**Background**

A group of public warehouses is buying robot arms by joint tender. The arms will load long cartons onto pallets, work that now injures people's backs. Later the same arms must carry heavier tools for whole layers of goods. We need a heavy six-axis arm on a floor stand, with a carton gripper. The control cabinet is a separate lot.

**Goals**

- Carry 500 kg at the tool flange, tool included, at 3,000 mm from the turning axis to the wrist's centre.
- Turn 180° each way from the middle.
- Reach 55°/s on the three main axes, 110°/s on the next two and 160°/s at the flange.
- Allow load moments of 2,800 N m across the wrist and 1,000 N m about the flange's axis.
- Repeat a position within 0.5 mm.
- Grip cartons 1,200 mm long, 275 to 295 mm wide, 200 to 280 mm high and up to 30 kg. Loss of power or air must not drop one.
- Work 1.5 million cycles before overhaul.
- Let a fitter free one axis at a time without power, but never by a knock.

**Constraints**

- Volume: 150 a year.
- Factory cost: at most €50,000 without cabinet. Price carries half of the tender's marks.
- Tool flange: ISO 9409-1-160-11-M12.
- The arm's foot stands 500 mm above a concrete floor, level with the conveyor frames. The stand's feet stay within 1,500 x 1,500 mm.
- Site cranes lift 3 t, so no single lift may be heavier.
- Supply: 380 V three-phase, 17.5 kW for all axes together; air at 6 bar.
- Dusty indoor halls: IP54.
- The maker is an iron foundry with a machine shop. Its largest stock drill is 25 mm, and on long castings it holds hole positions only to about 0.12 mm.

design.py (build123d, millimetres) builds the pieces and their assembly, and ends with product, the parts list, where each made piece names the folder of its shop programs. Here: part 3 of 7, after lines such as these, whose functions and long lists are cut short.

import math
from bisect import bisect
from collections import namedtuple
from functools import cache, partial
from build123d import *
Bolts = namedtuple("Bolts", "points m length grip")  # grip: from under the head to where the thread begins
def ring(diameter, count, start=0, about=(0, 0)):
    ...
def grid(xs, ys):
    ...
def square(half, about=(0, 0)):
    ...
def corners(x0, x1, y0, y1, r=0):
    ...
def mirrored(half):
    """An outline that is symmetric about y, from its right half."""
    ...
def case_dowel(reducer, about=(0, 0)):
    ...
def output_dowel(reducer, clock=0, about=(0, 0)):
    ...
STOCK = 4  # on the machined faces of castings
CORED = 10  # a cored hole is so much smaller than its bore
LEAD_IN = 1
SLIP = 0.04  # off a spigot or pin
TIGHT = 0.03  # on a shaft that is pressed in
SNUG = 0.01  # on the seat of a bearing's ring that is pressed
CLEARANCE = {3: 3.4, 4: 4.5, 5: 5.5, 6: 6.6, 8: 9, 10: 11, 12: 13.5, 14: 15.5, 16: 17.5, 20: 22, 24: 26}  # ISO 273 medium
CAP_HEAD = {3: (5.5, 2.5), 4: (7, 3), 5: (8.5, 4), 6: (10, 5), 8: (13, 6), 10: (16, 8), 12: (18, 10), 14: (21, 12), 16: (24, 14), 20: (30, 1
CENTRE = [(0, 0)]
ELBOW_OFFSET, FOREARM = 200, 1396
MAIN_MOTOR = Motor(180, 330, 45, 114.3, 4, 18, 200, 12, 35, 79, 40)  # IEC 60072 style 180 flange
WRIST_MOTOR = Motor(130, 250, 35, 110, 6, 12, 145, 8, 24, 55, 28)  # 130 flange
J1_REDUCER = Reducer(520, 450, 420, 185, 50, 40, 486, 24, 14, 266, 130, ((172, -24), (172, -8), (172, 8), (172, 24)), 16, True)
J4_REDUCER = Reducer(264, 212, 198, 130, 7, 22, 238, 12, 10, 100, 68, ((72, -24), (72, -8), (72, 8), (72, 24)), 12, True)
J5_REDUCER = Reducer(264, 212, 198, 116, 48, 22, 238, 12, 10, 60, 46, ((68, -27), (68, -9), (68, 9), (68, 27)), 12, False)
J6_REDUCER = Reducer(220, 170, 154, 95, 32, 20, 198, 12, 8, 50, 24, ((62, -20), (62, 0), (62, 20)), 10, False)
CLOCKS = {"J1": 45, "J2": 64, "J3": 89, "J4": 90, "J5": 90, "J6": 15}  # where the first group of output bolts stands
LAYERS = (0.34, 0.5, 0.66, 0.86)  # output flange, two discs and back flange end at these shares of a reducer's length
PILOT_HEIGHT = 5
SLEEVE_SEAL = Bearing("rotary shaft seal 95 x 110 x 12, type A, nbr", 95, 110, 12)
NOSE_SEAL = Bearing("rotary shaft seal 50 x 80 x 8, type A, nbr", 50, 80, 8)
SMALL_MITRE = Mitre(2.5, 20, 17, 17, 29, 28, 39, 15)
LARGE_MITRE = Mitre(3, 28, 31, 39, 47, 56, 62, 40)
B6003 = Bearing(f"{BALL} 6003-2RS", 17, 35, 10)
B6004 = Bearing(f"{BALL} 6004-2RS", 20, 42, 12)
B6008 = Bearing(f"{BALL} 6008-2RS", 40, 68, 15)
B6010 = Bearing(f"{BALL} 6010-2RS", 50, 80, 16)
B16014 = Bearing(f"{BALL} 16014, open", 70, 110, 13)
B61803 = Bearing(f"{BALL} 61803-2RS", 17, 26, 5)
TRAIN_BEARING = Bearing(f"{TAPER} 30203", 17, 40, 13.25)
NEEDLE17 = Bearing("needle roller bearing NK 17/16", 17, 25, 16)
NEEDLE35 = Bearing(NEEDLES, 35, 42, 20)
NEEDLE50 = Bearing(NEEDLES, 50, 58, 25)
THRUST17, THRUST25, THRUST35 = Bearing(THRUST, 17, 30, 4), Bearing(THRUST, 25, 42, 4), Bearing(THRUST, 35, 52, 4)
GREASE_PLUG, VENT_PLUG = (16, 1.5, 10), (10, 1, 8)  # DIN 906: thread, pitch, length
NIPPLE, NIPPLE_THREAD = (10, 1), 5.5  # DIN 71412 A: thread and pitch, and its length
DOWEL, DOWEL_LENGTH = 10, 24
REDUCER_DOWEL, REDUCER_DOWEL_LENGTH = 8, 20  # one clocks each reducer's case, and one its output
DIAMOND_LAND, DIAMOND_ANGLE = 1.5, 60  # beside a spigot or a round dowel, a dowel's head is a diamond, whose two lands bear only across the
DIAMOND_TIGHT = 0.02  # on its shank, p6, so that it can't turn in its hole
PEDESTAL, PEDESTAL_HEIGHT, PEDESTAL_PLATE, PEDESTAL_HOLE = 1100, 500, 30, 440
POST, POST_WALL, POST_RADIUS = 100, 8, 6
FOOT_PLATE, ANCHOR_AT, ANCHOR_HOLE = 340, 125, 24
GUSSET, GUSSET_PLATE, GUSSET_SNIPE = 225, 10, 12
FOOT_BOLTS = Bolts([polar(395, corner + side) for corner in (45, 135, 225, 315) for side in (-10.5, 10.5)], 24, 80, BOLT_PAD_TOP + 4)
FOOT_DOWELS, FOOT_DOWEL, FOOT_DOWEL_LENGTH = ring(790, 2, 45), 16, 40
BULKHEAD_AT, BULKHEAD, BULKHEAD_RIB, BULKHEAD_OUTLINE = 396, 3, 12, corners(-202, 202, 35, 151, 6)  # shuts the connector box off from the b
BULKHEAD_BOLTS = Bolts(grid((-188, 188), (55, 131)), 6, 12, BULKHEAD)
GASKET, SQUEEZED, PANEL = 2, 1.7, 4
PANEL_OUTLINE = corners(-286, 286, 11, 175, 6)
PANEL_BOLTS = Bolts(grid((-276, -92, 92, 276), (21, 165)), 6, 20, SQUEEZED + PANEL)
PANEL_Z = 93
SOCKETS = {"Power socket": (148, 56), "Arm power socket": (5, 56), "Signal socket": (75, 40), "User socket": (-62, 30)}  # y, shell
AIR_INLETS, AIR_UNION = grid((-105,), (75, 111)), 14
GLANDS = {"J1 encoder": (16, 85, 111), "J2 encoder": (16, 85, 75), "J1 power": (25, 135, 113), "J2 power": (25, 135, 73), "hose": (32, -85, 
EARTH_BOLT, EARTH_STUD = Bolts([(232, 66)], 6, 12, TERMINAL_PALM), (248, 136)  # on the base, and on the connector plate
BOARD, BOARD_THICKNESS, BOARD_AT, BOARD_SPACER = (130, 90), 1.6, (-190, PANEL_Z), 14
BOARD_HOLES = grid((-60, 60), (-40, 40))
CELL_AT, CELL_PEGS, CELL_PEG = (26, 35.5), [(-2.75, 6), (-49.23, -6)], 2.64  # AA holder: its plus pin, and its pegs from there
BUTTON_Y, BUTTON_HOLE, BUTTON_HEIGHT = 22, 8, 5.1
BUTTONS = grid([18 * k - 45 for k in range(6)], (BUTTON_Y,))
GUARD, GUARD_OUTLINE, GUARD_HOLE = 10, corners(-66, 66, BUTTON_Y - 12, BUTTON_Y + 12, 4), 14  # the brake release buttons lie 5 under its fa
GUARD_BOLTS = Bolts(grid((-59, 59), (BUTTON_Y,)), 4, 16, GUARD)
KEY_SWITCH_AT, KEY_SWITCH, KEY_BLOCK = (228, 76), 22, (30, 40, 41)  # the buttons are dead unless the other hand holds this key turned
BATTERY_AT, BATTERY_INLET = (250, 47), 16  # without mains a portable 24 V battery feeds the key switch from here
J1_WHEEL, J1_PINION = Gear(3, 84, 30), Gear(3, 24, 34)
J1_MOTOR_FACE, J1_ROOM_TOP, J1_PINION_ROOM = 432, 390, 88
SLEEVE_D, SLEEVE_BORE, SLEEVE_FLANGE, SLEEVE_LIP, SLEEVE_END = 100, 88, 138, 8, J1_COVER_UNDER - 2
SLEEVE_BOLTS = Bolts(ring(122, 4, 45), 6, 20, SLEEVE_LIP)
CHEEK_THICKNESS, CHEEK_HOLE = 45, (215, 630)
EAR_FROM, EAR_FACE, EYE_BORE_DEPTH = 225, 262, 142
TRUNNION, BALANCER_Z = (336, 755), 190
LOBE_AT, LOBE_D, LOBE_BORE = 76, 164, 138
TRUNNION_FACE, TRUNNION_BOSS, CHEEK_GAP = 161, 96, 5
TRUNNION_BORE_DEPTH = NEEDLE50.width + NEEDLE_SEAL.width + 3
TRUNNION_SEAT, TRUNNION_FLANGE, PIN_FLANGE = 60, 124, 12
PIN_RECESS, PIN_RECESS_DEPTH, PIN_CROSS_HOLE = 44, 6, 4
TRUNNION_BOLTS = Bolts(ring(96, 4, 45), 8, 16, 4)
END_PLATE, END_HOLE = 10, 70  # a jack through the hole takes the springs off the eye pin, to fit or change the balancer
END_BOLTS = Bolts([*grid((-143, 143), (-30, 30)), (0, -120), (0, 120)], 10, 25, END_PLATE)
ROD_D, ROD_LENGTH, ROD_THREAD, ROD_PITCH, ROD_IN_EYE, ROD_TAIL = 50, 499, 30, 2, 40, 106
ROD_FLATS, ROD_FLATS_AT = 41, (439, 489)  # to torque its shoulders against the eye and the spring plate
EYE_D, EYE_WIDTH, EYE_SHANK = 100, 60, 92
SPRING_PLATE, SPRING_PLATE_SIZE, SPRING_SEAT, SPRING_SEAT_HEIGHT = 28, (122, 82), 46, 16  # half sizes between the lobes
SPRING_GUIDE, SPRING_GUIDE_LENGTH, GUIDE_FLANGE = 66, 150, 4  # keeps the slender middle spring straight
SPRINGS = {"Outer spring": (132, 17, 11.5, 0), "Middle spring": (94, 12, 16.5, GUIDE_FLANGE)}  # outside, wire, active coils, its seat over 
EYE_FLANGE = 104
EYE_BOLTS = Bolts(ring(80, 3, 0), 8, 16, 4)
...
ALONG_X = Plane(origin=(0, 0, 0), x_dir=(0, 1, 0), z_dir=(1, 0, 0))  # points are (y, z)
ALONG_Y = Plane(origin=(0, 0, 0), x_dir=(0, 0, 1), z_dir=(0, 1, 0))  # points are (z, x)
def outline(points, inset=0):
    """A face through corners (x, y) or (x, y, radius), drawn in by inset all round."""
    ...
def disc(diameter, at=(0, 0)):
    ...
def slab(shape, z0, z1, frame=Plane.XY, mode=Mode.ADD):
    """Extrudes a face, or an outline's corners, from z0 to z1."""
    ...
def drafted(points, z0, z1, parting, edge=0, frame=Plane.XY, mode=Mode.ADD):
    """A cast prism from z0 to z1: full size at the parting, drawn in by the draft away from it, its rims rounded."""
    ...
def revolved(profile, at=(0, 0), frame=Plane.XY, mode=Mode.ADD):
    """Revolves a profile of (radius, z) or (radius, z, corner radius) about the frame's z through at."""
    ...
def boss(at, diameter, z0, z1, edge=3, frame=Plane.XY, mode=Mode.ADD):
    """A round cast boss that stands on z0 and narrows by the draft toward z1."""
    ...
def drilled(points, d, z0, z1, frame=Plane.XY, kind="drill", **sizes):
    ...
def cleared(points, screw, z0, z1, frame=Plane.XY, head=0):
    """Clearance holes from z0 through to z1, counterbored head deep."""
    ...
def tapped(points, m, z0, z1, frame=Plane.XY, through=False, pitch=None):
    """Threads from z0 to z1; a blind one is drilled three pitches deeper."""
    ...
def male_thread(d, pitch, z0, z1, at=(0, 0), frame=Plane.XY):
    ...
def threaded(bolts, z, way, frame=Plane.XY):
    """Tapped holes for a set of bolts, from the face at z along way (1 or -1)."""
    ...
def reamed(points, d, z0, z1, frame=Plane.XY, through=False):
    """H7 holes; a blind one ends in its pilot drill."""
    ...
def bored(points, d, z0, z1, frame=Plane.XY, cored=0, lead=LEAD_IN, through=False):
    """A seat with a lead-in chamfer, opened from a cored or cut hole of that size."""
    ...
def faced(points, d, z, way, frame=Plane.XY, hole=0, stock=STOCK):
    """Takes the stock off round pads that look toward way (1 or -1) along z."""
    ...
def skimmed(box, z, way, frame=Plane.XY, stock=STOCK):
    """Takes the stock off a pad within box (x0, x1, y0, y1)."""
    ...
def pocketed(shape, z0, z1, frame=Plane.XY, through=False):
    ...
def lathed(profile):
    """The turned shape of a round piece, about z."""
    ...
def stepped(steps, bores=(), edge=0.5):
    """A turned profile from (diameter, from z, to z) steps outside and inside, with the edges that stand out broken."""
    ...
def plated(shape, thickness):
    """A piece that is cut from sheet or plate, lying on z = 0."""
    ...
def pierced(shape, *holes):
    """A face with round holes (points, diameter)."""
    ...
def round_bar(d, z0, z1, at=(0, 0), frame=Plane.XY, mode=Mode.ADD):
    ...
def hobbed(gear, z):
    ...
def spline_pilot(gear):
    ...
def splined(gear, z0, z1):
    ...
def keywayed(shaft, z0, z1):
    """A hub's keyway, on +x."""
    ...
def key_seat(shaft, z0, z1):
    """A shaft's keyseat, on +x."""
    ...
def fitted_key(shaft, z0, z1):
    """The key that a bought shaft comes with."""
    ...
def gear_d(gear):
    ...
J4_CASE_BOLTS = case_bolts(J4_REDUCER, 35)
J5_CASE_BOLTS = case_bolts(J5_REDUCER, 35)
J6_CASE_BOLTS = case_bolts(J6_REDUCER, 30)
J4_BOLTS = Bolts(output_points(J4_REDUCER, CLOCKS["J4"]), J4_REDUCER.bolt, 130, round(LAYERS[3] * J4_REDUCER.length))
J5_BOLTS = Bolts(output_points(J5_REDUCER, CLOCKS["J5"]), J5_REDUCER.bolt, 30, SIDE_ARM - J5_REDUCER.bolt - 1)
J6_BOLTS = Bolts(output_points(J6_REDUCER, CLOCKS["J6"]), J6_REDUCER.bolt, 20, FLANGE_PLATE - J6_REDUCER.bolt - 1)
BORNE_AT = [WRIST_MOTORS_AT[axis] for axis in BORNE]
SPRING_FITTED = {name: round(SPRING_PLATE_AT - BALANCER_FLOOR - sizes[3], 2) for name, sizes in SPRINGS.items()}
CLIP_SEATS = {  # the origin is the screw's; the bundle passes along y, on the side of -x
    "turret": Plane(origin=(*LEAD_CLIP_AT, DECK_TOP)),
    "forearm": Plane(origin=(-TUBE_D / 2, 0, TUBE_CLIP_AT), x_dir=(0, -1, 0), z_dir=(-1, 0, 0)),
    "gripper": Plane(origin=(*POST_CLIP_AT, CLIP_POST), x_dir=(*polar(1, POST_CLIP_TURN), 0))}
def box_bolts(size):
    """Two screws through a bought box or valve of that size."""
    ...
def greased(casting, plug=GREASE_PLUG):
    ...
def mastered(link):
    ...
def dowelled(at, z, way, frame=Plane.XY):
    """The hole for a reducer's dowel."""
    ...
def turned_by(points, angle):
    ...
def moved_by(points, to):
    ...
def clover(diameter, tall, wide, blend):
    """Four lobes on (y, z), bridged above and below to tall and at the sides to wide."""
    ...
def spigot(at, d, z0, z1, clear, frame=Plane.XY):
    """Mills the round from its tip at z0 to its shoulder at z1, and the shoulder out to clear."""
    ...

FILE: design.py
@cache
def forearm_casting():
    front, r = GEAR_FACE + GEARBOX_BOLTS.grip, TUBE_D / 2
    with BuildPart() as tube:
        drafted(GEARBOX, GEAR_FACE - STOCK, front, GEAR_FACE - STOCK)
        fillet(tube.faces().sort_by(Axis.Z)[-1].edges(), 6)
        revolved([(0, front - 2), (r + 16, front - 2), (r + 16, front + 0.5), (r, front + 1, 14), (r, TUBE_END + STOCK), (0, TUBE_END + STOCK)])
        drafted(corners(-26, 26, *TUBE_PAD, 8), r - 10, r + 10, r - 10, 3, Plane(origin=(0, 0, 0), x_dir=(-1, 0, 0), z_dir=(0, 1, 0)))
        revolved([(0, GEAR_FACE - 10), (35, GEAR_FACE - 10), (35, front + 4), (TUBE_BORE / 2, front + 20, 10), (TUBE_BORE / 2, TUBE_END - 60, 10), (TUBE_NOSE / 2, TUBE_END - 36), (TUBE_NOSE / 2, TUBE_END + 10), (0, TUBE_END + 10)], mode=Mode.SUBTRACT)
    return tube.part


def make_forearm():
    with BuildPart() as tube:
        add(forearm_casting())
        skimmed((-202, 202, -147, 236), GEAR_FACE, -1)
        bored(CENTRE, B6010.outside + RING_SLIDE, GEAR_FACE, GEAR_FACE + B6010.width + GEARBOX_SHIM, cored=70)
        cleared(GEARBOX_BOLTS.points, GEARBOX_BOLTS.m, GEAR_FACE + GEARBOX_BOLTS.grip, GEAR_FACE - STOCK)
        reamed(GEARBOX_DOWELS, DOWEL, GEAR_FACE, GEAR_FACE + GEARBOX_BOLTS.grip, through=True)
        bored(BORNE_AT, B6004.outside + RING_SLIDE, GEAR_FACE, floor := GEAR_FACE + B6004.width + END_PLAY + GEARBOX_SHIM)
        bored(BORNE_AT, B6004.outside - 6, floor, floor + 2, lead=0)
        faced(CENTRE, TUBE_D, TUBE_END, 1, hole=TUBE_NOSE)
        bored(CENTRE, J4_REDUCER.pilot, TUBE_END, NOSE_SEAL_AT + NOSE_SEAL.width, cored=TUBE_NOSE)
        bored(CENTRE, NOSE_SEAL.outside, NOSE_SEAL_AT + NOSE_SEAL.width, NOSE_SEAL_AT, cored=TUBE_NOSE)
        threaded(J4_BOLTS, TUBE_END, -1)
        dowelled(output_dowel(J4_REDUCER, CLOCKS["J4"]), TUBE_END, -1)
        threaded(CLIP_BOLT, 0, -1, CLIP_SEATS["forearm"])
        mastered("forearm")
    return tube.part


# ---------------------------------------------------------------- Wrist castings
@cache
def wrist_casting():
    with BuildPart() as wrist:
        revolved(NECK, frame=ALONG_X)
        slab(corners(0, 400, -140, 140), -NECK_FLAT, NECK_FLAT, mode=Mode.INTERSECT)
        revolved(WRIST_HEAD)
        drafted([(60, -112), (200, -52), (200, 52), (60, 112)], -72, -52, -60, 4)
        boss((NECK_BOSS_AT, 0), NECK_BOSS, 55, NECK_BOSS_TOP, 2)
        revolved(NECK_ROOM, frame=ALONG_X, mode=Mode.SUBTRACT)
        revolved(HEAD_ROOM, mode=Mode.SUBTRACT)
    return wrist.part


def make_wrist_housing():
    with BuildPart() as wrist:
        add(wrist_casting())
        faced(CENTRE, 2 * NECK[-2][0], CONE_FACE, 1, ALONG_X, CONE_CORE)
        bored(CENTRE, J4_REDUCER.body_d, CONE_FACE, CONE_FACE - CONE_SEAT, ALONG_X, CONE_CORE)
        bored(CENTRE, CONE_ROOM, CONE_FACE - CONE_SEAT, CONE_ROOM_END, ALONG_X, CONE_CORE)
        faced(CENTRE, CARTRIDGE_FLANGE + 4, CONE_FLOOR, 1, ALONG_X, CARTRIDGE_PILOT - CORED)
        bored(CENTRE, CARTRIDGE_PILOT, CONE_FLOOR, NECK_ROOM[2][1], ALONG_X, CARTRIDGE_PILOT - CORED, through=True)
        threaded(J4_CASE_BOLTS, CONE_FACE, -1, ALONG_X)
        dowelled(case_dowel(J4_REDUCER)[::-1], CONE_FACE, -1, ALONG_X)
        threaded(CARTRIDGE_BOLTS, CONE_FLOOR, -1, ALONG_X)
        faced(CENTRE, 2 * WRIST_HEAD[-2][0], J5_SEAT, -1, hole=J5_CORE)
        bored(CENTRE, J5_REDUCER.body_d, J5_SEAT, seat_end := J5_FACE + round(LAYERS[3] * J5_REDUCER.length) + 2, cored=J5_CORE)
        faced(CENTRE, J5_CORE - 3, J5_FLOOR, -1, hole=HEAD_CORE)
        bored(CENTRE, J5_ROOM, seat_end, J5_FLOOR, cored=J5_CORE - 1, lead=0)  # round the planet wheels
        threaded(J5_CASE_BOLTS, J5_SEAT, 1)
        dowelled(case_dowel(J5_REDUCER), J5_SEAT, 1)
        faced(CENTRE, 2 * WRIST_HEAD[1][0] + 2, HEAD_FACE, 1, hole=HEAD_CORE)
        bored(CENTRE, B16014.outside - SNUG, HEAD_FACE, SPIGOT_TIP, cored=HEAD_CORE)
        greased("wrist", VENT_PLUG)
        mastered("wrist")
    return wrist.part


@cache
def tilt_casting():
    lower, outer = TRAIN_POINTS[2], MITRE_ROOM + MITRE_WALL
    with BuildPart() as tilt:
        drafted(CASE_OUTLINE, CASE_INNER, CASE_FACE + STOCK, CASE_FACE + STOCK, 14)
        boss((0, 0), B16014.bore + CORED, CASE_INNER + 1, SPIGOT_TIP - STOCK, 1)
        revolved(J6_BELL, frame=ALONG_Y)
        drafted(corners(-outer, outer, -160, lower[1] + outer, outer - 2), -outer, CASE_INNER + 20, CASE_INNER + 20, 6)
        drafted([(-88, J6_SEAT + 2, 10), (88, J6_SEAT + 2, 10), (80, -125, 10), (-80, -125, 10)], 50, 150, 100, 8)
        drafted(SIDE_PAD, SIDE_PAD_FACE - STOCK, -60, -60)
        slab(outline(CASE_OUTLINE, CASE_RIM) - outline(CASE_ISLAND), TRAIN_FLOOR, CASE_FACE, mode=Mode.SUBTRACT)
        for at, floor in zip(TRAIN_POINTS, (0, IDLER_BEARING, 0)):
            round_bar(CORED_SHAFT, floor, CASE_FACE, at, mode=Mode.SUBTRACT)
        slab(outline(CASE_OUTLINE, CASE_RIM), TRAIN_WALL + STOCK, CASE_FACE + 10, mode=Mode.SUBTRACT)
        round_bar(J6_REDUCER.body_d - CORED, J6_SEAT - 10, J6_FLOOR - STOCK, frame=ALONG_Y, mode=Mode.SUBTRACT)
        slab(corners(-MITRE_ROOM, MITRE_ROOM, -200, lower[1] + MITRE_ROOM, MITRE_ROOM - 1), -MITRE_ROOM, SPIGOT_TIP - 4, mode=Mode.SUBTRACT)
    return tilt.part


def make_tilt_housing():
    shafts, idler = TRAIN_POINTS[::2], TRAIN_POINTS[1:2]
    with BuildPart() as tilt:
        add(tilt_casting())
        skimmed((-CASE_RADIUS - 2, CASE_RADIUS + 2, -CASE_DROP - CASE_RADIUS - 2, CASE_RADIUS + 2), CASE_FACE, 1)
        pocketed(outline(CASE_OUTLINE, CASE_RIM + 1), TRAIN_WALL + STOCK, TRAIN_WALL)
        bored(shafts, TRAIN_BEARING.outside - SNUG, TRAIN_WALL, CROSS_BEARING)
        bored(idler, TRAIN_BEARING.outside - SNUG, TRAIN_WALL, IDLER_BEARING)
        drilled(shafts, RETAINER_HOLE, CROSS_BEARING, SPIGOT_TIP - STOCK - 1, kind="counterbore")
        drilled(idler, RETAINER_HOLE, IDLER_BEARING, IDLER_BEARING - 3, kind="counterbore")
        threaded(COVER_BOLTS, CASE_FACE, -1)
        threaded(RETAINER_BOLTS, TRAIN_WALL, -1)
        faced(CENTRE, B16014.bore + CORED, SPIGOT_TIP, -1)
        spigot((0, 0), B16014.bore + SNUG, SPIGOT_TIP, HEAD_FACE + 1, B16014.bore + CORED + 2)
        skimmed(SIDE_PAD_STOCK, SIDE_PAD_FACE, -1)
        threaded(SIDE_BOLTS, SIDE_PAD_FACE, 1)
        reamed(SIDE_DOWELS, DOWEL, SIDE_PAD_FACE, SIDE_PAD_FACE + DOWEL_LENGTH / 2)
        faced(CENTRE, 2 * J6_BELL[2][0], J6_SEAT, -1, ALONG_Y, J6_REDUCER.body_d - CORED)
        faced(CENTRE, J6_REDUCER.body_d - CORED - 3, J6_FLOOR, -1, ALONG_Y, 2 * MITRE_ROOM)
        bored(CENTRE, J6_REDUCER.body_d, J6_SEAT, J6_FLOOR, ALONG_Y, J6_REDUCER.body_d - CORED - 1)  # on past the planet wheels
        threaded(J6_CASE_BOLTS, J6_SEAT, 1, ALONG_Y)
        dowelled(case_dowel(J6_REDUCER)[::-1], J6_SEAT, 1, ALONG_Y)
        greased("tilt", VENT_PLUG)
        mastered("tilt")
    return tilt.part


@cache
def side_arm_casting():
    r, outer = SIDE_ARM_D / 2, J5_FACE - SIDE_ARM
    with BuildPart() as arm:
        drafted([(-89, J6_SEAT + 1, 10), (89, J6_SEAT + 1, 10), (r + 3, r, r - 4), (-r - 3, r, r - 4)], outer + 2, J5_FACE - 2, J5_FACE - 2, 5)
        boss((0, 0), CAP_D + 2, outer + 3, outer - STOCK, 1)
        boss((0, 0), SIDE_ARM_BOSS, J5_FACE - 2, J5_FACE + STOCK, 1)
        drafted(SIDE_PAD, J5_FACE - 2, SIDE_PAD_FACE + STOCK, J5_FACE - 2)
    return arm.part


def make_side_arm():
    outer = J5_FACE - SIDE_ARM
    with BuildPart() as arm:
        add(side_arm_casting())
        faced(CENTRE, SIDE_ARM_BOSS, J5_FACE, 1)
        bored(CENTRE, J5_REDUCER.pilot, J5_FACE, J5_FACE - PILOT_HEIGHT - 2)
        skimmed(SIDE_PAD_STOCK, SIDE_PAD_FACE, 1)
        reamed(SIDE_DOWELS, DOWEL, SIDE_PAD_FACE, SIDE_PAD_FACE - DOWEL_LENGTH / 2 - 1)
        faced(CENTRE, CAP_D + 2, outer, -1)
        cleared(J5_BOLTS.points, J5_BOLTS.m, outer, J5_FACE + STOCK, head=SIDE_ARM - J5_BOLTS.grip)
        cleared(SIDE_BOLTS.points, SIDE_BOLTS.m, outer + 2, SIDE_PAD_FACE + STOCK, head=SIDE_PAD_FACE - outer - 2 - SIDE_BOLTS.grip)
        threaded(CAP_BOLTS, outer, 1)
        dowelled(output_dowel(J5_REDUCER, CLOCKS["J5"]), J5_FACE, -1)
        mastered("side arm")
    return arm.part


# ---------------------------------------------------------------- Pedestal
def make_pedestal_top():
    with BuildPart() as top:
        plated(pierced(corners(-PEDESTAL / 2, PEDESTAL / 2, -PEDESTAL / 2, PEDESTAL / 2, POST_RADIUS), (CENTRE, PEDESTAL_HOLE)), PEDESTAL_PLATE)
        tapped(FOOT_BOLTS.points, FOOT_BOLTS.m, PEDESTAL_PLATE, 0, through=True)
        reamed(FOOT_DOWELS, FOOT_DOWEL, PEDESTAL_PLATE, 0, through=True)
    return top.part


def square_tube(length):
    with BuildPart() as tube:
        with BuildSketch():
            RectangleRounded(POST, POST, POST_RADIUS)
            Rectangle(POST - 2 * POST_WALL, POST - 2 * POST_WALL, mode=Mode.SUBTRACT)
        extrude(amount=length)
    return tube.part


def make_pedestal_leg():
    return square_tube(PEDESTAL_HEIGHT - 2 * PEDESTAL_PLATE)


def make_pedestal_beam():
    return square_tube(PEDESTAL - 2 * POST)


def make_foot_plate():
    with BuildPart() as plate:
        plated(pierced(corners(-FOOT_PLATE / 2, FOOT_PLATE / 2, -FOOT_PLATE / 2, FOOT_PLATE / 2, 8)), PEDESTAL_PLATE)
        drilled(square(ANCHOR_AT), ANCHOR_HOLE, PEDESTAL_PLATE, 0)
    return plate.part


def make_gusset():
    with BuildPart() as gusset:
        plated([(GUSSET_SNIPE, 0), (GUSSET, 0), (GUSSET, -4), (4, -GUSSET), (0, -GUSSET), (0, -GUSSET_SNIPE)], GUSSET_PLATE)
    return gusset.part


# ---------------------------------------------------------------- Connector box and harness fittings
BOARD_POSTS = moved_by(BOARD_HOLES, BOARD_AT)


def make_connector_plate():
    sockets = [([(y, PANEL_Z)], shell + 0.5) for y, shell in SOCKETS.values()]
    holes = [(PANEL_BOLTS.points, CLEARANCE[PANEL_BOLTS.m]), ([EARTH_STUD], CLEARANCE[EARTH_BOLT.m]), (AIR_INLETS, AIR_UNION + 0.5), (moved_by(BUTTONS, BOARD_AT), BUTTON_HOLE), ([KEY_SWITCH_AT], KEY_SWITCH + 0.5), ([BATTERY_AT], BATTERY_INLET + 0.5)]
    with BuildPart() as plate:
        plated(pierced(PANEL_OUTLINE, *sockets, *holes), PANEL)
        tapped(BOARD_POSTS, 3, PANEL, 0, through=True)
        tapped(moved_by(GUARD_BOLTS.points, BOARD_AT), GUARD_BOLTS.m, PANEL, 0, through=True)
    return plate.part


def make_button_guard():
    with BuildPart() as guard:
        plated(GUARD_OUTLINE, GUARD)
        drilled(BUTTONS, GUARD_HOLE, GUARD, 0)
        cleared(GUARD_BOLTS.points, GUARD_BOLTS.m, GUARD, 0)
    return guard.part


def make_bulkhead():
    glands = [([at], thread + 0.3) for thread, *at in GLANDS.values()]
    with BuildPart() as plate:  # bedded in sealant
        plated(pierced(BULKHEAD_OUTLINE, *glands, (BULKHEAD_BOLTS.points, CLEARANCE[BULKHEAD_BOLTS.m])), BULKHEAD)
    return plate.part


def make_box_gasket():
    with BuildPart() as gasket:
        plated(pierced(outline(PANEL_OUTLINE) - outline(PANEL_OUTLINE, 20), (PANEL_BOLTS.points, CLEARANCE[PANEL_BOLTS.m])), GASKET)
    return gasket.part


def make_brake_board():
    with BuildPart() as board:  # brake release buttons and the encoders' backup cell
        slab(pierced(corners(-BOARD[0] / 2, BOARD[0] / 2, -BOARD[1] / 2, BOARD[1] / 2), (BOARD_HOLES, 3.2), (moved_by(CELL_PEGS, CELL_AT), CELL_PEG)), 0, BOARD_THICKNESS)
    return board.part


def make_cable_sleeve():
    end, pilot = SLEEVE_END - J1_MOTOR_FACE, J1_ROOM_TOP - J1_MOTOR_FACE
    with BuildPart() as sleeve:
        lathed(stepped([(SLEEVE_SEAL.bore, end, pilot), (SLEEVE_D - SLIP, pilot, 0), (SLEEVE_FLANGE, 0, SLEEVE_LIP)], [(SLEEVE_BORE, end, SLEEVE_LIP)], LEAD_IN))
        cleared(SLEEVE_BOLTS.points, SLEEVE_BOLTS.m, SLEEVE_LIP, 0)
    return sleeve.part


def angle_section(leg, foot, sheet, radius):
    """A bent angle with its outer corner at the origin."""
    return [(0, 0, radius + sheet), (foot, 0), (foot, sheet), (sheet, sheet, radius), (sheet, leg), (0, leg)]


def make_harness_bracket():
    half = BRACKET_WIDTH / 2
    with BuildPart() as bracket:
        slab(angle_section(BRACKET_EYE + half, BRACKET_FOOT, BRACKET_SHEET, BRACKET_SHEET), -half, half, Plane.XZ)
        slab([(-half, -1), (half, -1), (half, BRACKET_EYE + half, half), (-half, BRACKET_EYE + half, half)], -1, BRACKET_FOOT + 1, ALONG_X, Mode.INTERSECT)
        round_bar(BRACKET_HOLE, -1, BRACKET_SHEET + 1, (0, BRACKET_EYE), ALONG_X, Mode.SUBTRACT)
        cleared(BRACKET_BOLTS.points, BRACKET_BOLTS.m, BRACKET_SHEET, 0)
    return bracket.part


# ---------------------------------------------------------------- Balancer
def make_balancer_rod():
    relief, end = 2 * ROD_PITCH + 1, ROD_LENGTH + ROD_TAIL
    root = ROD_THREAD - 1.5 * ROD_PITCH
    with BuildPart() as rod:
        lathed(stepped([(ROD_THREAD, -ROD_IN_EYE, -relief), (root, -relief, 0), (ROD_D, 0, ROD_LENGTH), (root, ROD_LENGTH, ROD_LENGTH + relief), (ROD_THREAD, ROD_LENGTH + relief, end)], edge=1.5))
        for z in ((-ROD_IN_EYE, -relief), (end, ROD_LENGTH + relief)):
            male_thread(ROD_THREAD, ROD_PITCH, *z)
        for side in (1, -1):
            skimmed((-ROD_D / 2 - 5, ROD_D / 2 + 5, *ROD_FLATS_AT), side * ROD_FLATS / 2, side, ALONG_X, (ROD_D - ROD_FLATS) / 2)
    return rod.part


def make_rod_eye():
    r = EYE_D / 2
    with BuildPart() as eye:
        plated(pierced([(-r, -r, r), (18, -r, 60), (EYE_SHANK + 3, -34), (EYE_SHANK + 3, 34), (18, r, 60), (-r, r, r)]), EYE_WIDTH)
        skimmed((-40, 40, -2, EYE_WIDTH + 2), EYE_SHANK, 1, ALONG_X, 3)
        bored(CENTRE, NEEDLE50.outside - SNUG, EYE_WIDTH, 0, through=True)
        tapped([(0, EYE_WIDTH / 2)], ROD_THREAD, EYE_SHANK, EYE_SHANK - ROD_IN_EYE - 2 * ROD_PITCH, ALONG_X, pitch=ROD_PITCH)
    return eye.part


def make_end_plate():
    with BuildPart() as plate:
        plated(pierced(clover(LOBE_D, LOBE_AT + LOBE_D / 2, 138, 6), (CENTRE, END_HOLE), (END_BOLTS.points, CLEARANCE[END_BOLTS.m])), END_PLATE)
    return plate.part


def flanged_pin(steps, flange, bolts, way_end, outlet=None):
    """The grease way runs from the nipple down to way_end; the nipple's thread also takes the puller."""
    seat = PIN_FLANGE - PIN_RECESS_DEPTH
    with BuildPart() as pin:
        lathed(stepped([*steps, (flange, 0, PIN_FLANGE)], edge=LEAD_IN))
        cleared(bolts.points, bolts.m, PIN_FLANGE, 0, head=PIN_FLANGE - bolts.grip)
        drilled(CENTRE, PIN_RECESS, PIN_FLANGE, seat, kind="counterbore")
        drilled(CENTRE, NIPPLE[0] - NIPPLE[1], seat, way_end)
        tapped(CENTRE, NIPPLE[0], seat, seat - 16, pitch=NIPPLE[1])
        if outlet:
            drilled([(outlet, 0)], PIN_CROSS_HOLE, NEEDLE50.bore / 2, 0, ALONG_Y)  # square to the rod's pull
    return pin.part


def make_trunnion_pin():
    shoulder = 0.3 - CHEEK_THICKNESS - CHEEK_GAP
    tip = shoulder - TRUNNION_BORE_DEPTH + 1.3
    return flanged_pin([(NEEDLE50.bore, tip, shoulder), (TRUNNION_SEAT - SLIP, shoulder, 0)], TRUNNION_FLANGE, TRUNNION_BOLTS, tip)


def make_eye_pin():
    return flanged_pin([(NEEDLE50.bore - SLIP / 2, 2 - EYE_BORE_DEPTH, 0)], EYE_FLANGE, EYE_BOLTS, BALANCER_Z - EAR_FACE - PIN_CROSS_HOLE, BALANCER_Z - EAR_FACE)


def coil_spring(name):
    outside, wire, *_ = SPRINGS[name]
    with BuildPart() as spring:
        slab(disc(outside) - disc(outside - 2 * wire), 0, SPRING_FITTED[name])
    return spring.part


def make_outer_spring():
    return coil_spring("Outer spring")


def make_middle_spring():
    return coil_spring("Middle spring")


def make_spring_guide():
    with BuildPart() as guide:  # the middle spring holds its flange to the housing's floor
        lathed(stepped([(SPRINGS["Middle spring"][0], 0, GUIDE_FLANGE), (SPRING_GUIDE, GUIDE_FLANGE, SPRING_GUIDE_LENGTH)], [(SPRING_SEAT + 1, 0, SPRING_GUIDE_LENGTH)], LEAD_IN))
    return guide.part


# ---------------------------------------------------------------- Spur gears
def set_screw_hole(bore, z):
    tapped([(0, z)], SET_SCREW, -bore / 2 - HUB_WALL, 2 - bore / 2, ALONG_X, True)


def pinion(gear, bore, hub):
    """Keyed to a motor's shaft, hub first."""
    end = hub + gear.width
    with BuildPart() as part:
        lathed(stepped([(bore + 2 * HUB_WALL, 0, hub), (gear_d(gear), hub, end)], [(bore, 0, end)]))
        set_screw_hole(bore, HUB_WALL)
        keywayed(bore, 0, end)
        hobbed(gear, hub)
    return part.part


def make_j1_pinion():
    return pinion(J1_PINION, MAIN_MOTOR.shaft, J1_HUB)

def borne_pinion(axis):
    """It stays in the gearbox, between its two bearings; the motor's shaft plugs into it. z as the forearm's."""
    start, end, socket = WHEEL_AT[axis] - 1, GEAR_FACE + B6004.width, PINION_BEARING_AT + PINION_SOCKET
    with BuildPart() as part:
        lathed(stepped([(B6008.bore + SNUG, PINION_BEARING_AT, GEAR_FLOOR), (PINION_HUB, GEAR_FLOOR, start), (gear_d(WRIST_PINION), start, start + WRIST_PINION.width), (PINION_COLLAR, start + WRIST_PINION.width, GEAR_FACE), (B6004.bore + SNUG, GEAR_FACE, end)],
                       [(WRIST_MOTOR.shaft, PINION_BEARING_AT, socket), (0, socket, end)]))
        keywayed(WRIST_MOTOR.shaft, PINION_BEARING_AT, socket - 6)
        hobbed(WRIST_PINION, start)
    return part.part


def make_j4_pinion():
    return borne_pinion("J4")


def make_j5_pinion():
    return borne_pinion("J5")


def make_j6_pinion():
    return pinion(WRIST_PINION, WRIST_MOTOR.shaft, WHEEL_AT["J6"] - 1 - PINION_FROM)


def keyed_wheel(gear, bore):
    with BuildPart() as wheel:
        lathed(stepped([(gear_d(gear), 0, gear.width)], [(bore, 0, gear.width)]))
        keywayed(bore, 0, gear.width)
        hobbed(gear, 0)
    return wheel.part


def make_j1_wheel():
    return keyed_wheel(J1_WHEEL, J1_REDUCER.shaft_d)


def make_train_gear():
    return keyed_wheel(TRAIN, SMALL_MITRE.bore)


def wrist_wheel(axis, collar_d=0, collar=0):
    """Keyed and lightly shrunk on its shaft, and locked by a set screw. Thrust bearings between the wheels hold all three shafts between the gearbox's two ball bearings."""
    bore, hub = WHEEL_BORES[axis], WRIST_WHEEL.width + WHEEL_HUB
    steps = [(gear_d(WRIST_WHEEL), 0, WRIST_WHEEL.width), (bore + 2 * HUB_WALL, WRIST_WHEEL.width, hub)] + [(collar_d, hub, hub + collar)] * bool(collar)
    with BuildPart() as wheel:
        lathed(stepped(steps, [(bore, 0, hub + collar)]))
        set_screw_hole(bore, hub - WHEEL_HUB / 2)
        keywayed(bore, 0, hub + collar)
        hobbed(WRIST_WHEEL, 0)
    return wheel.part


def make_j4_wheel():
    return wrist_wheel("J4", B6010.bore + 7, GEAR_FACE - WHEEL_AT["J4"] - WRIST_WHEEL.width - WHEEL_HUB)


def make_j5_wheel():
    return wrist_wheel("J5")


def make_j6_wheel():
    return wrist_wheel("J6", THRUST25.bore - SLIP, J6_COLLAR)


# ---------------------------------------------------------------- Forearm and wrist shafts
def spline_end(gear, end):
    """Steps of a splined end: the hob's relief and the blank."""
    start = end - gear.width
    return [(gear.module * (gear.teeth - 2.7), start - HOB_RELIEF, start), (gear_d(gear), start, end)]


def make_j4_shaft():
    (d, bore), start, end, spline = SHAFTS["J4"], WHEEL_AT["J4"], SHAFT_ENDS["J4"], SPLINES["J4"]
    seat, track, tip = GEAR_FACE + B6010.width, NOSE_SEAL_AT - 10, spline_end(spline, end)
    with BuildPart() as shaft:
        lathed(stepped([(WHEEL_SEATS["J4"], start, GEAR_FACE), (B6010.bore + SNUG, GEAR_FACE, seat), (d, seat, track), (NOSE_SEAL.bore, track, tip[0][1]), *tip],
                       [(NEEDLE35.outside - SNUG, start, start + NEEDLE35.width + 1), (bore, start + NEEDLE35.width + 1, end)]))
        key_seat(WHEEL_BORES["J4"], *WHEEL_KEYS["J4"])
        hobbed(spline, tip[1][1])
    return shaft.part


def make_j5_shaft():
    (d, bore), start, end = SHAFTS["J5"], WHEEL_AT["J5"], SHAFT_ENDS["J5"]
    seat, tip = start + WRIST_WHEEL.width + WHEEL_HUB, spline_end(SPLINES["J5"], end)
    with BuildPart() as shaft:
        lathed(stepped([(WHEEL_SEATS["J5"], start, seat), (d - TRACK_PLAY, seat, tip[0][1]), *tip], [(bore, start, end)], 0.3))
        key_seat(WHEEL_BORES["J5"], *WHEEL_KEYS["J5"])
        hobbed(SPLINES["J5"], tip[1][1])
    return shaft.part


def make_j6_shaft():
    spline, end, journal = SPLINES["J6"], SHAFT_ENDS["J6"], J6_BEARING_AT + B6003.width
    seat, socket = WHEEL_AT["J6"] + WRIST_WHEEL.width + WHEEL_HUB + J6_COLLAR, end - spline.width - 8
    with BuildPart() as shaft:
        lathed(stepped([(B6003.bore + SNUG, J6_BEARING_AT, journal), (WHEEL_SEATS["J6"], journal, seat), (SHAFTS["J6"][0], seat, end)], [(0, J6_BEARING_AT, socket), (spline_pilot(spline), socket, end)]))
        key_seat(WHEEL_BORES["J6"], *WHEEL_KEYS["J6"])
        splined(spline, end - spline.width - 2, end)
    return shaft.part


def make_cartridge():
    front, rear, end, pilot = *STUB_BEARINGS, CONE_FLOOR + CARTRIDGE_LIP, NECK_ROOM[2][1]
    with BuildPart() as cartridge:
        lathed(stepped([(CARTRIDGE_D, front, pilot), (CARTRIDGE_PILOT - SLIP, pilot, CONE_FLOOR), (CARTRIDGE_FLANGE, CONE_FLOOR, end)],
                       [(B6010.outside - SNUG, front, front + B6010.width), (B6010.outside - 8, front + B6010.width, rear), (B6010.outside - SNUG, rear, end)], LEAD_IN))
        cleared(CARTRIDGE_BOLTS.points, CARTRIDGE_BOLTS.m, end, CONE_FLOOR, head=CARTRIDGE_LIP - CARTRIDGE_BOLTS.grip)
    return cartridge.part


STUB_KEY, CORE_KEY, TRAIN_KEY = (45, 61), (21, 35), (TRAIN_AT + 2, TRAIN_AT + 16)


def make_j5_stub():
    front, needles, rear, spline = STUB_NOSE, STUB_NOSE + NEEDLE17.width, CORE_BEARING_AT, SPLINES["J5"]
    socket, journal, groove = STUB_END - spline.width - 8, B6010.bore + SNUG, CONE_FLOOR + CIRCLIP_SLOT
    with BuildPart() as stub:
        lathed(stepped([(LARGE_MITRE.bore + TIGHT, front, LARGE_MITRE.mount), (STUB_COLLAR, LARGE_MITRE.mount, STUB_BEARINGS[0]), (journal, STUB_BEARINGS[0], CONE_FLOOR),
                        (CIRCLIP_GROOVE, CONE_FLOOR, groove), (journal, groove, groove + CIRCLIP_EDGE), (STUB_SOCKET, groove + CIRCLIP_EDGE, STUB_END)],
                       [(NEEDLE17.outside - SNUG, front, needles), (STUB_BORE, needles, rear), (B61803.outside - SNUG, rear, socket), (spline_pilot(spline), socket, STUB_END)]))
        key_seat(LARGE_MITRE.bore, *STUB_KEY)
        splined(spline, STUB_END - spline.width - 2, STUB_END)
    return stub.part


def make_j6_stub():
    front, track, rear, spline = CORE_THRUST_AT, STUB_NOSE + NEEDLE17.width + 1, CORE_BEARING_AT, SPLINES["J6"]
    tip = spline_end(spline, FOREARM - SHAFT_ENDS["J6"] + spline.width - 1)
    with BuildPart() as stub:
        lathed(stepped([(SMALL_MITRE.bore + TIGHT, SMALL_MITRE.front, front), (NEEDLE17.bore - SNUG, front, track), (CORE_D, track, rear), (B61803.bore + SNUG, rear, tip[0][1]), *tip]))
        key_seat(SMALL_MITRE.bore, *CORE_KEY)
        hobbed(spline, tip[1][1])
    return stub.part


def train_steps(bearing):
    upper = TRAIN_WALL - TRAIN_SHIM - TRAIN_BEARING.width
    return [(TRAIN_COLLAR, bearing + TRAIN_BEARING.width, upper), (TRAIN_BEARING.bore + SNUG, upper, TRAIN_AT), (SMALL_MITRE.bore + TIGHT, TRAIN_AT, TRAIN_AT + TRAIN.width)]


def make_cross_shaft():
    with BuildPart() as shaft:
        lathed(stepped([(SMALL_MITRE.bore + TIGHT, SMALL_MITRE.front, SMALL_MITRE.mount), (TRAIN_BEARING.bore + SNUG, SMALL_MITRE.mount, CROSS_BEARING + TRAIN_BEARING.width), *train_steps(CROSS_BEARING)]))
        key_seat(SMALL_MITRE.bore, *CORE_KEY)
        key_seat(SMALL_MITRE.bore, *TRAIN_KEY)
    return shaft.part


def make_idler_shaft():
    with BuildPart() as shaft:
        lathed(stepped([(TRAIN_BEARING.bore + SNUG, IDLER_BEARING, IDLER_BEARING + TRAIN_BEARING.width), *train_steps(IDLER_BEARING)]))
        key_seat(SMALL_MITRE.bore, *TRAIN_KEY)
    return shaft.part


def make_bearing_retainer():
    with BuildPart() as plate:
        plated(pierced(corners(-46, 46, TRAIN_POINTS[2][1] - 24, 24, 22), (TRAIN_POINTS, RETAINER_HOLE), (RETAINER_BOLTS.points, CLEARANCE[RETAINER_BOLTS.m])), RETAINER)
    return plate.part


# ---------------------------------------------------------------- Wrist covers and flange
def make_wrist_gasket():
    with BuildPart() as gasket:
        plated(pierced(outline(CASE_OUTLINE) - outline(CASE_OUTLINE, CASE_RIM), (COVER_BOLTS.points, CLEARANCE[COVER_BOLTS.m])), GASKET)
    return gasket.part


def make_wrist_cover():
    with BuildPart() as cover:
        plated(CASE_OUTLINE, COVER)
        cleared(COVER_BOLTS.points, COVER_BOLTS.m, COVER, 0)
        tapped(COVER_JACKS, 6, COVER, 0, through=True)  # grease inlet and vent
    return cover.part


def make_side_cap():
    with BuildPart() as cap:
        plated(pierced(disc(CAP_D), (CAP_BOLTS.points, CLEARANCE[CAP_BOLTS.m])), CAP)
    return cap.part


def make_tool_flange():
    """ISO 9409-1-160-11-M12; z points out of the face."""
    back = -FLANGE_PLATE
    with BuildPart() as flange:
        lathed(stepped([(FLANGE_D, back - FLANGE_SKIRT, 0)], [(FLANGE_RECESS, back - FLANGE_SKIRT, back), (J6_REDUCER.pilot, back, -TOOL_PILOT_DEPTH), (TOOL_PILOT, -TOOL_PILOT_DEPTH, 0)], LEAD_IN))
        cleared(J6_BOLTS.points, J6_BOLTS.m, 0, back, head=FLANGE_PLATE - J6_BOLTS.grip)
        tapped(TOOL_BOLTS.points, TOOL_BOLTS.m, 0, back, through=True)
        reamed(ring(TOOL_CIRCLE, 1), TOOL_DOWEL, 0, -TOOL_DOWEL)
        reamed([output_dowel(J6_REDUCER, CLOCKS["J6"])], REDUCER_DOWEL, 0, back, through=True)
        mastered("flange")
    return flange.part


# ---------------------------------------------------------------- Gripper
BEAM_SIDE = BEAM_X + PROFILE / 2
EDGE_BOLTS = Bolts(grid(SIDE_PLATE_SCREWS, (-ADAPTOR / 2,)), 8, 25, GRIP_PLATE)
SLOT_BOLTS = Bolts(grid(SIDE_PLATE_SCREWS, (BEAM_Z - SLOT_AT,)), 8, 20, GRIP_PLATE)
CORE_POINTS = [(SLOT_AT, SLOT_AT), (-SLOT_AT, -SLOT_AT)]
BEAM_END_HOLES = grid((-45, 45), (0,))
BEAM_END_BOLTS = Bolts([p for side in (-1, 1) for p in moved_by(CORE_POINTS, (side * BEAM_X, 0))], 12, 30, GRIP_PLATE)
TIE_BOLTS = Bolts(CORE_POINTS, 12, 110, PROFILE)
HANGER_UP = Bolts([(SLOT_AT, HANGER_SCREW), (-SLOT_AT, -HANGER_SCREW)], 8, 30, HANGER)
HANGER_DOWN = Bolts([(HANGER_SCREW, -SLOT_AT), (-HANGER_SCREW, SLOT_AT)], 8, 30, HANGER)
RAIL_BOLTS = Bolts(grid((0,), RAIL_SCREWS), 5, 20, 9)
CARRIAGE_BOLTS = Bolts([p for side in (-1, 1) for p in moved_by(CARRIAGE_HOLES, (side * RAIL_X, JAW_SLIDE))], 6, 12, JAW_SHEET)
SEAT_BOLTS = Bolts(grid(SEAT_SCREWS, (FRAME_Y[1] - JAW_Y[1] - SLOT_AT, FRAME_Y[1] - JAW_Y[1] + SLOT_AT)), 8, 45, JAW_SHEET + RAIL_HEIGHT)
BLOCK_POINTS = [p for x in HOOK_BLOCK_X for p in moved_by(HOOK_BLOCK_BOLTS.points, (HOOK_AT[1], x))]


def make_adaptor_plate():
    with BuildPart() as plate:
        plated(pierced(corners(-BEAM_SIDE, BEAM_SIDE, *ADAPTOR_Y, 3)), ADAPTOR)
        cleared(TOOL_BOLTS.points, TOOL_BOLTS.m, ADAPTOR, 0)
        reamed(ring(TOOL_CIRCLE, 1), TOOL_DOWEL, ADAPTOR, 0, through=True)
        reamed(CENTRE, 20, ADAPTOR, 0, through=True)
        for side in (-1, 1):
            threaded(EDGE_BOLTS._replace(points=moved_by(EDGE_BOLTS.points, (0, ADAPTOR))), side * BEAM_SIDE, -side, ALONG_X)
        tapped(moved_by(box_bolts(JUNCTION_SIZE).points, JUNCTION_AT), 5, ADAPTOR, 0, through=True)
        tapped([POST_CLIP_AT], POST_BOLT.m, ADAPTOR, 0, through=True)
    return plate.part


def make_pilot_ring():
    with BuildPart() as pilot:  # centres the gripper in the flange's pilot
        lathed(stepped([(20 + TIGHT, 2 - ADAPTOR, 0), (TOOL_PILOT - SLIP, 0, TOOL_PILOT_DEPTH - 1)], edge=LEAD_IN))
    return pilot.part


def make_side_plate():
    with BuildPart() as plate:
        plated(corners(*ADAPTOR_Y, BEAM_Z - PROFILE / 2, 0, 3), GRIP_PLATE)
        cleared(EDGE_BOLTS.points + SLOT_BOLTS.points, EDGE_BOLTS.m, GRIP_PLATE, 0)
    return plate.part


def make_beam_end_plate():
    with BuildPart() as plate:
        plated(pierced(corners(-BEAM_SIDE, BEAM_SIDE, -PROFILE / 2, PROFILE / 2, 3), (BEAM_END_BOLTS.points + BEAM_END_HOLES, CLEARANCE[BEAM_END_BOLTS.m])), GRIP_PLATE)
    return plate.part


def make_hanger_plate():
    half = HANGER_SIZE / 2
    with BuildPart() as plate:
        plated(corners(-half, half, -half, half, 10), HANGER)
        cleared(HANGER_UP.points + HANGER_DOWN.points, HANGER_UP.m, HANGER, 0)
    return plate.part


def profile_section():
    """Outline and holes of the 90 x 90 extrusion, two 10 mm slots a side."""
    half = PROFILE / 2
    slots = [(at + side * across, depth - half) for at in (-SLOT_AT, SLOT_AT) for side in (-1, 1) for across, depth in SLOT[::-side]]
    edge = [(2 - half, -half), *slots, (half - 2, -half)]
    void = [(PROFILE_VOID, -12), (PROFILE_VOID, 12), (12, 12)]
    return [p for turn in range(4) for p in turned_by(edge, 90 * turn)], [[p for turn in range(4) for p in turned_by(void, 90 * turn)], *(ring(PROFILE_CORE, 24, 0, at) for at in square(SLOT_AT))]


def profile_beam(length, tap_ends):
    shape, holes = profile_section()
    with BuildPart() as beam:
        slab(pierced(outline(shape) - outline(holes[0]), (square(SLOT_AT), PROFILE_CORE)), 0, length)
        if tap_ends:
            for z, way in ((0, 1), (length, -1)):
                tapped(square(SLOT_AT), TIE_BOLTS.m, z, z + way * 26, through=True)
        else:
            cleared([(length / 2 + side * TIE_X + along, up) for side in (-1, 1) for along, up in CORE_POINTS], TIE_BOLTS.m, PROFILE / 2, -PROFILE / 2, ALONG_Y)
    return beam.part


def make_main_beam():
    return profile_beam(BEAM_Y[1] - BEAM_Y[0], True)


def make_tie_beam():
    return profile_beam(FRAME_Y[1] - FRAME_Y[0] - PROFILE, True)


def make_jaw_beam():
    return profile_beam(FRAME_LENGTH, False)


def jaw(bolts):
    """y runs out from the gripping face, z up from the top."""
    with BuildPart() as plate:
        slab([(y, -z, *r) for y, z, *r in angle_section(JAW_DEPTH, JAW_FLANGE, JAW_SHEET, JAW_BEND)], -JAW_LENGTH / 2, JAW_LENGTH / 2, ALONG_X)
        cleared(bolts.points, bolts.m, 0, -JAW_SHEET)
    return plate.part


def make_fixed_jaw():
    return jaw(SEAT_BOLTS)


def make_jaw_spacer():
    """z runs along the jaw, x out from its face and y up from its top."""
    with BuildPart() as seat:
        slab(corners(*JAW_SEAT, 0, RAIL_HEIGHT), -JAW_LENGTH / 2, JAW_LENGTH / 2)
        cleared(SEAT_BOLTS.points, SEAT_BOLTS.m, RAIL_HEIGHT, 0, ALONG_Y)
    return seat.part


def make_sliding_jaw():
    with BuildPart() as plate:
        add(jaw(CARRIAGE_BOLTS))
        tapped(BLOCK_POINTS, HOOK_BLOCK_BOLTS.m, JAW_SHEET, 0, ALONG_Y, True)
        tapped(moved_by(box_bolts(SENSOR_SIZE).points, SENSOR_AT[::-1]), 5, JAW_SHEET, 0, ALONG_Y, True)
        drilled([SENSOR_AT[::-1]], SENSOR_WINDOW, JAW_SHEET, 0, ALONG_Y)
    return plate.part


def make_jaw_rib():
    with BuildPart() as rib:
        plated(JAW_RIB, JAW_SHEET)
    return rib.part


def make_jaw_gusset():
    with BuildPart() as gusset:
        plated(JAW_GUSSET, JAW_SHEET)
    return gusset.part


def make_jaw_lug():
    half = LUG_WIDTH / 2
    with BuildPart() as lug:
        plated(pierced(corners(-half, half, JAW_TOP - CLAMP_Z - LUG_LAP, half, 6), (CENTRE, CLEARANCE[16])), LUG)
        cleared(CLAMP_BOLTS.points, CLAMP_BOLTS.m, LUG, 0)
    return lug.part


def make_swing_ear():
    with BuildPart() as ear:
        plated(SWING_EAR, LEVER_PLATE)
        reamed([SWING_PIVOT], SWING_PIN + 0.1, LEVER_PLATE, 0, through=True)
    return ear.part


def make_hook_lever():
    with BuildPart() as lever:
        plated(pierced([(-LEVER_HUB, -LEVER_HUB - 1, LEVER_HUB - 1), (LEVER + 11, -11, 10), (LEVER + 11, 11, 10), (-LEVER_HUB, LEVER_HUB + 1, LEVER_HUB - 1)], (CENTRE, HOOK_SHAFT + 0.2)), LEVER_PLATE)
        reamed([(LEVER, 0)], SWING_PIN + 0.1, LEVER_PLATE, 0, through=True)
    return lever.part


def make_hook_shaft():
    with BuildPart() as shaft:  # the outer hooks locate it between the blocks
        round_bar(HOOK_SHAFT, -HOOK_LENGTH / 2, HOOK_LENGTH / 2)
        drilled(grid(HOOK_X, (0,)), HOOK_WIRE + 0.2, HOOK_SHAFT / 2, -HOOK_SHAFT / 2, ALONG_Y)
    return shaft.part


def make_hook():
    with BuildPart() as hook:
        with BuildLine() as path:
            shank = Line((0, HOOK_SHAFT / 2), (0, HOOK_SHAFT / 2 - HOOK_LEGS[0]))
            bend = JernArc(shank @ 1, shank % 1, HOOK_RADIUS, -HOOK_BEND)
            Line(bend @ 1, bend @ 1 + (bend % 1) * HOOK_LEGS[1])
        with BuildSketch(Plane(shank @ 0, z_dir=shank % 0)):
            Circle(HOOK_WIRE / 2)
        sweep(path=path.wire())
    return hook.part


def make_hook_block():
    """z runs out from the jaw, y along the shaft."""
    wide, high, deep = HOOK_BLOCK
    with BuildPart() as block:
        slab(corners(-high / 2, high / 2, -wide / 2, wide / 2), 0, deep)
        cleared(HOOK_BLOCK_BOLTS.points, HOOK_BLOCK_BOLTS.m, deep, 0, head=deep - HOOK_BLOCK_BOLTS.grip)
        reamed([(HOOK_AT[0] - JAW_SHEET, 0)], HOOK_SHAFT + 0.2, wide / 2, -wide / 2, ALONG_Y, True)
    return block.part


# ---------------------------------------------------------------- Standard parts
def hexagon(across_flats):
    return ring(across_flats / math.cos(math.pi / 6), 6)


def tube(outside, bore, length, start=0):
    with BuildPart() as part:
        revolved(corners(bore / 2, outside / 2, start, start + length))
    return part.part


@cache
def cap_screw(m, length):
    head, socket = CAP_HEAD[m]
    with BuildPart() as screw:
        revolved([(0, -length), (m / 2 - 0.3, -length), (m / 2, 0.3 - length), (m / 2, 0), (head / 2, 0), (head / 2, 0.9 * m), (head / 2 - 0.1 * m, m), (0, m)])
        slab(hexagon(socket), 0.45 * m, m, mode=Mode.SUBTRACT)
    return screw.part


def make_foot_bolt():
    with BuildPart() as bolt:
        round_bar(FOOT_BOLTS.m, -FOOT_BOLTS.length, 0)
        slab(hexagon(36), 0, 15)
    return bolt.part


def make_anchor():
    with BuildPart() as anchor:  # with its nut and washer; the length in the floor is left off
        round_bar(20, 0, PEDESTAL_PLATE + 45)
        round_bar(37, PEDESTAL_PLATE, PEDESTAL_PLATE + 3)
        slab(hexagon(30), PEDESTAL_PLATE + 3, PEDESTAL_PLATE + 21)
    return anchor.part


def set_screw(m, length, socket=3):
    with BuildPart() as screw:
        round_bar(m, -length, 0)
        slab(hexagon(m / 2), -socket, 0, mode=Mode.SUBTRACT)
    return screw.part


def nut(m, pitch, across_flats, height):
    with BuildPart() as part:
        slab(hexagon(across_flats), 0, height)
        tapped(CENTRE, m, height, 0, through=True, pitch=pitch)
    return part.part


def make_clamp_nut():
    with BuildPart() as part:  # with its nylon insert
        add(nut(16, 1.5, 24, 14.8))
        revolved([(8, 14.8), (11.3, 14.8), (9.6, 19.6), (8, 19.6)])
    return part.part


def dowel(d, length):
    with BuildPart() as pin:  # m6
        revolved(stepped([(d + SNUG, 0, length)], edge=0.1 * d))
    return pin.part


def diamond_pin(d, length):
    """The shank stands on z = 0, and the head's lands look along y."""
    head, neck, slope = d - SLIP, length / 2, math.tan(math.radians(DIAMOND_ANGLE / 2))
    tip = (math.sqrt(head ** 2 - DIAMOND_LAND ** 2) + DIAMOND_LAND / slope) / 2
    with BuildPart() as pin:
        revolved(stepped([(d + DIAMOND_TIGHT, 0, neck), (head, neck, length)], edge=0.1 * d))
        slab(disc(2 * d) - outline(mirrored([(0, -tip), (tip * slope, 0), (0, tip)])), neck, length, mode=Mode.SUBTRACT)
    return pin.part


def key(shaft, z0, z1):
    with BuildPart() as part:
        fitted_key(shaft, 0, z1 - z0)
    return part.part


def taper_plug(m, pitch, length):
    with BuildPart() as plug:  # it seals in its thread; the taper of 1 in 16 is left off
        add(set_screw(m, length, length / 2))
        male_thread(m, pitch, 0, -length)
    return plug.part


def slot_nut(m):
    with BuildPart() as part:  # x along the slot, z = 0 on the profile's face
        slab(mirrored([(4.8, -1), (4.8, -4), (9.7, -4), (9.7, -8.8), (6, -12.5)]), -10, 10, ALONG_X)
        tapped(CENTRE, m, -1, -12.5, through=True)
    return part.part


def bearing_ring(bearing, outer):
    """The outer ring is drawn with the balls and seals."""
    r0, r1, w = bearing.bore / 2, bearing.outside / 2, bearing.width
    split, groove = r0 + 0.27 * (r1 - r0), r0 + 0.17 * (r1 - r0)
    race = [(split, 0), (split, 0.3 * w), (groove, 0.5 * w), (split, 0.7 * w), (split, w)]
    with BuildPart() as part:
        if outer:
            revolved([(r1, 0), (r1 - 0.25 * (r1 - r0), 0), (r1 - 0.25 * (r1 - r0), 0.3), *((r + 0.04, min(max(z, 0.3), w - 0.3)) for r, z in race), (r1 - 0.25 * (r1 - r0), w - 0.3), (r1 - 0.25 * (r1 - r0), w), (r1, w)])
        else:
            revolved([(r0, 0), *race, (r0, w)])
    return part.part


def needle_cup(bearing):
    r0, r1, w = bearing.bore / 2 + 0.5, bearing.outside / 2, bearing.width
    with BuildPart() as cup:
        revolved([(r0, 0), (r1, 0), (r1, w), (r0, w), (r0, w - 1), (r1 - 1, w - 1), (r1 - 1, 1), (r0, 1)])
    return cup.part


def needle_cage(bearing):
    return tube(bearing.outside - 2.06, bearing.bore, bearing.width - 2.2, 1.1)


# Taper roller bearing 30203, from its data sheet; grease passes it on its way to the mitre gears
TAPER_ROLLER_BEARING_BORE = 17  # bore
TAPER_ROLLER_BEARING_OD = 40  # outside diameter
TAPER_ROLLER_BEARING_T = 13.25  # width in all, back to back
TAPER_ROLLER_BEARING_B = 12  # width of the inner ring
TAPER_ROLLER_BEARING_CW = 11  # width of the outer ring
TAPER_ROLLER_BEARING_RI = 1  # inner ring: corner radius at the back, smallest
TAPER_ROLLER_BEARING_RO = 1.0  # outer ring: corner radius at the back, smallest
TAPER_ROLLER_BEARING_ROLLER = 5.4  # roller diameter, middle
TAPER_ROLLER_BEARING_N = 14  # rollers
TAPER_ROLLER_BEARING_ANGLE = 13.134  # outer raceway from the axis
TAPER_ROLLER_BEARING_LEAN = 11.054  # roller axis from the shaft's axis
TAPER_ROLLER_BEARING_APEX = -66.056  # height where the cones meet
TAPER_ROLLER_BEARING_S = 74.325  # from there to the roller's middle


def make_taper_roller_bearing_outer_ring():
    slope = math.tan(math.radians(TAPER_ROLLER_BEARING_ANGLE))
    with BuildPart() as ring:
        Cylinder(TAPER_ROLLER_BEARING_OD / 2, TAPER_ROLLER_BEARING_CW, align=(Align.CENTER, Align.CENTER, Align.MIN))
        fillet(ring.edges().filter_by(GeomType.CIRCLE).sort_by(Axis.Z)[0], TAPER_ROLLER_BEARING_RO)
        Cone(0.04 - TAPER_ROLLER_BEARING_APEX * slope, 0.04 + (TAPER_ROLLER_BEARING_CW - TAPER_ROLLER_BEARING_APEX) * slope, TAPER_ROLLER_BEARING_CW, align=(Align.CENTER, Align.CENTER, Align.MIN), mode=Mode.SUBTRACT)
    return ring.part
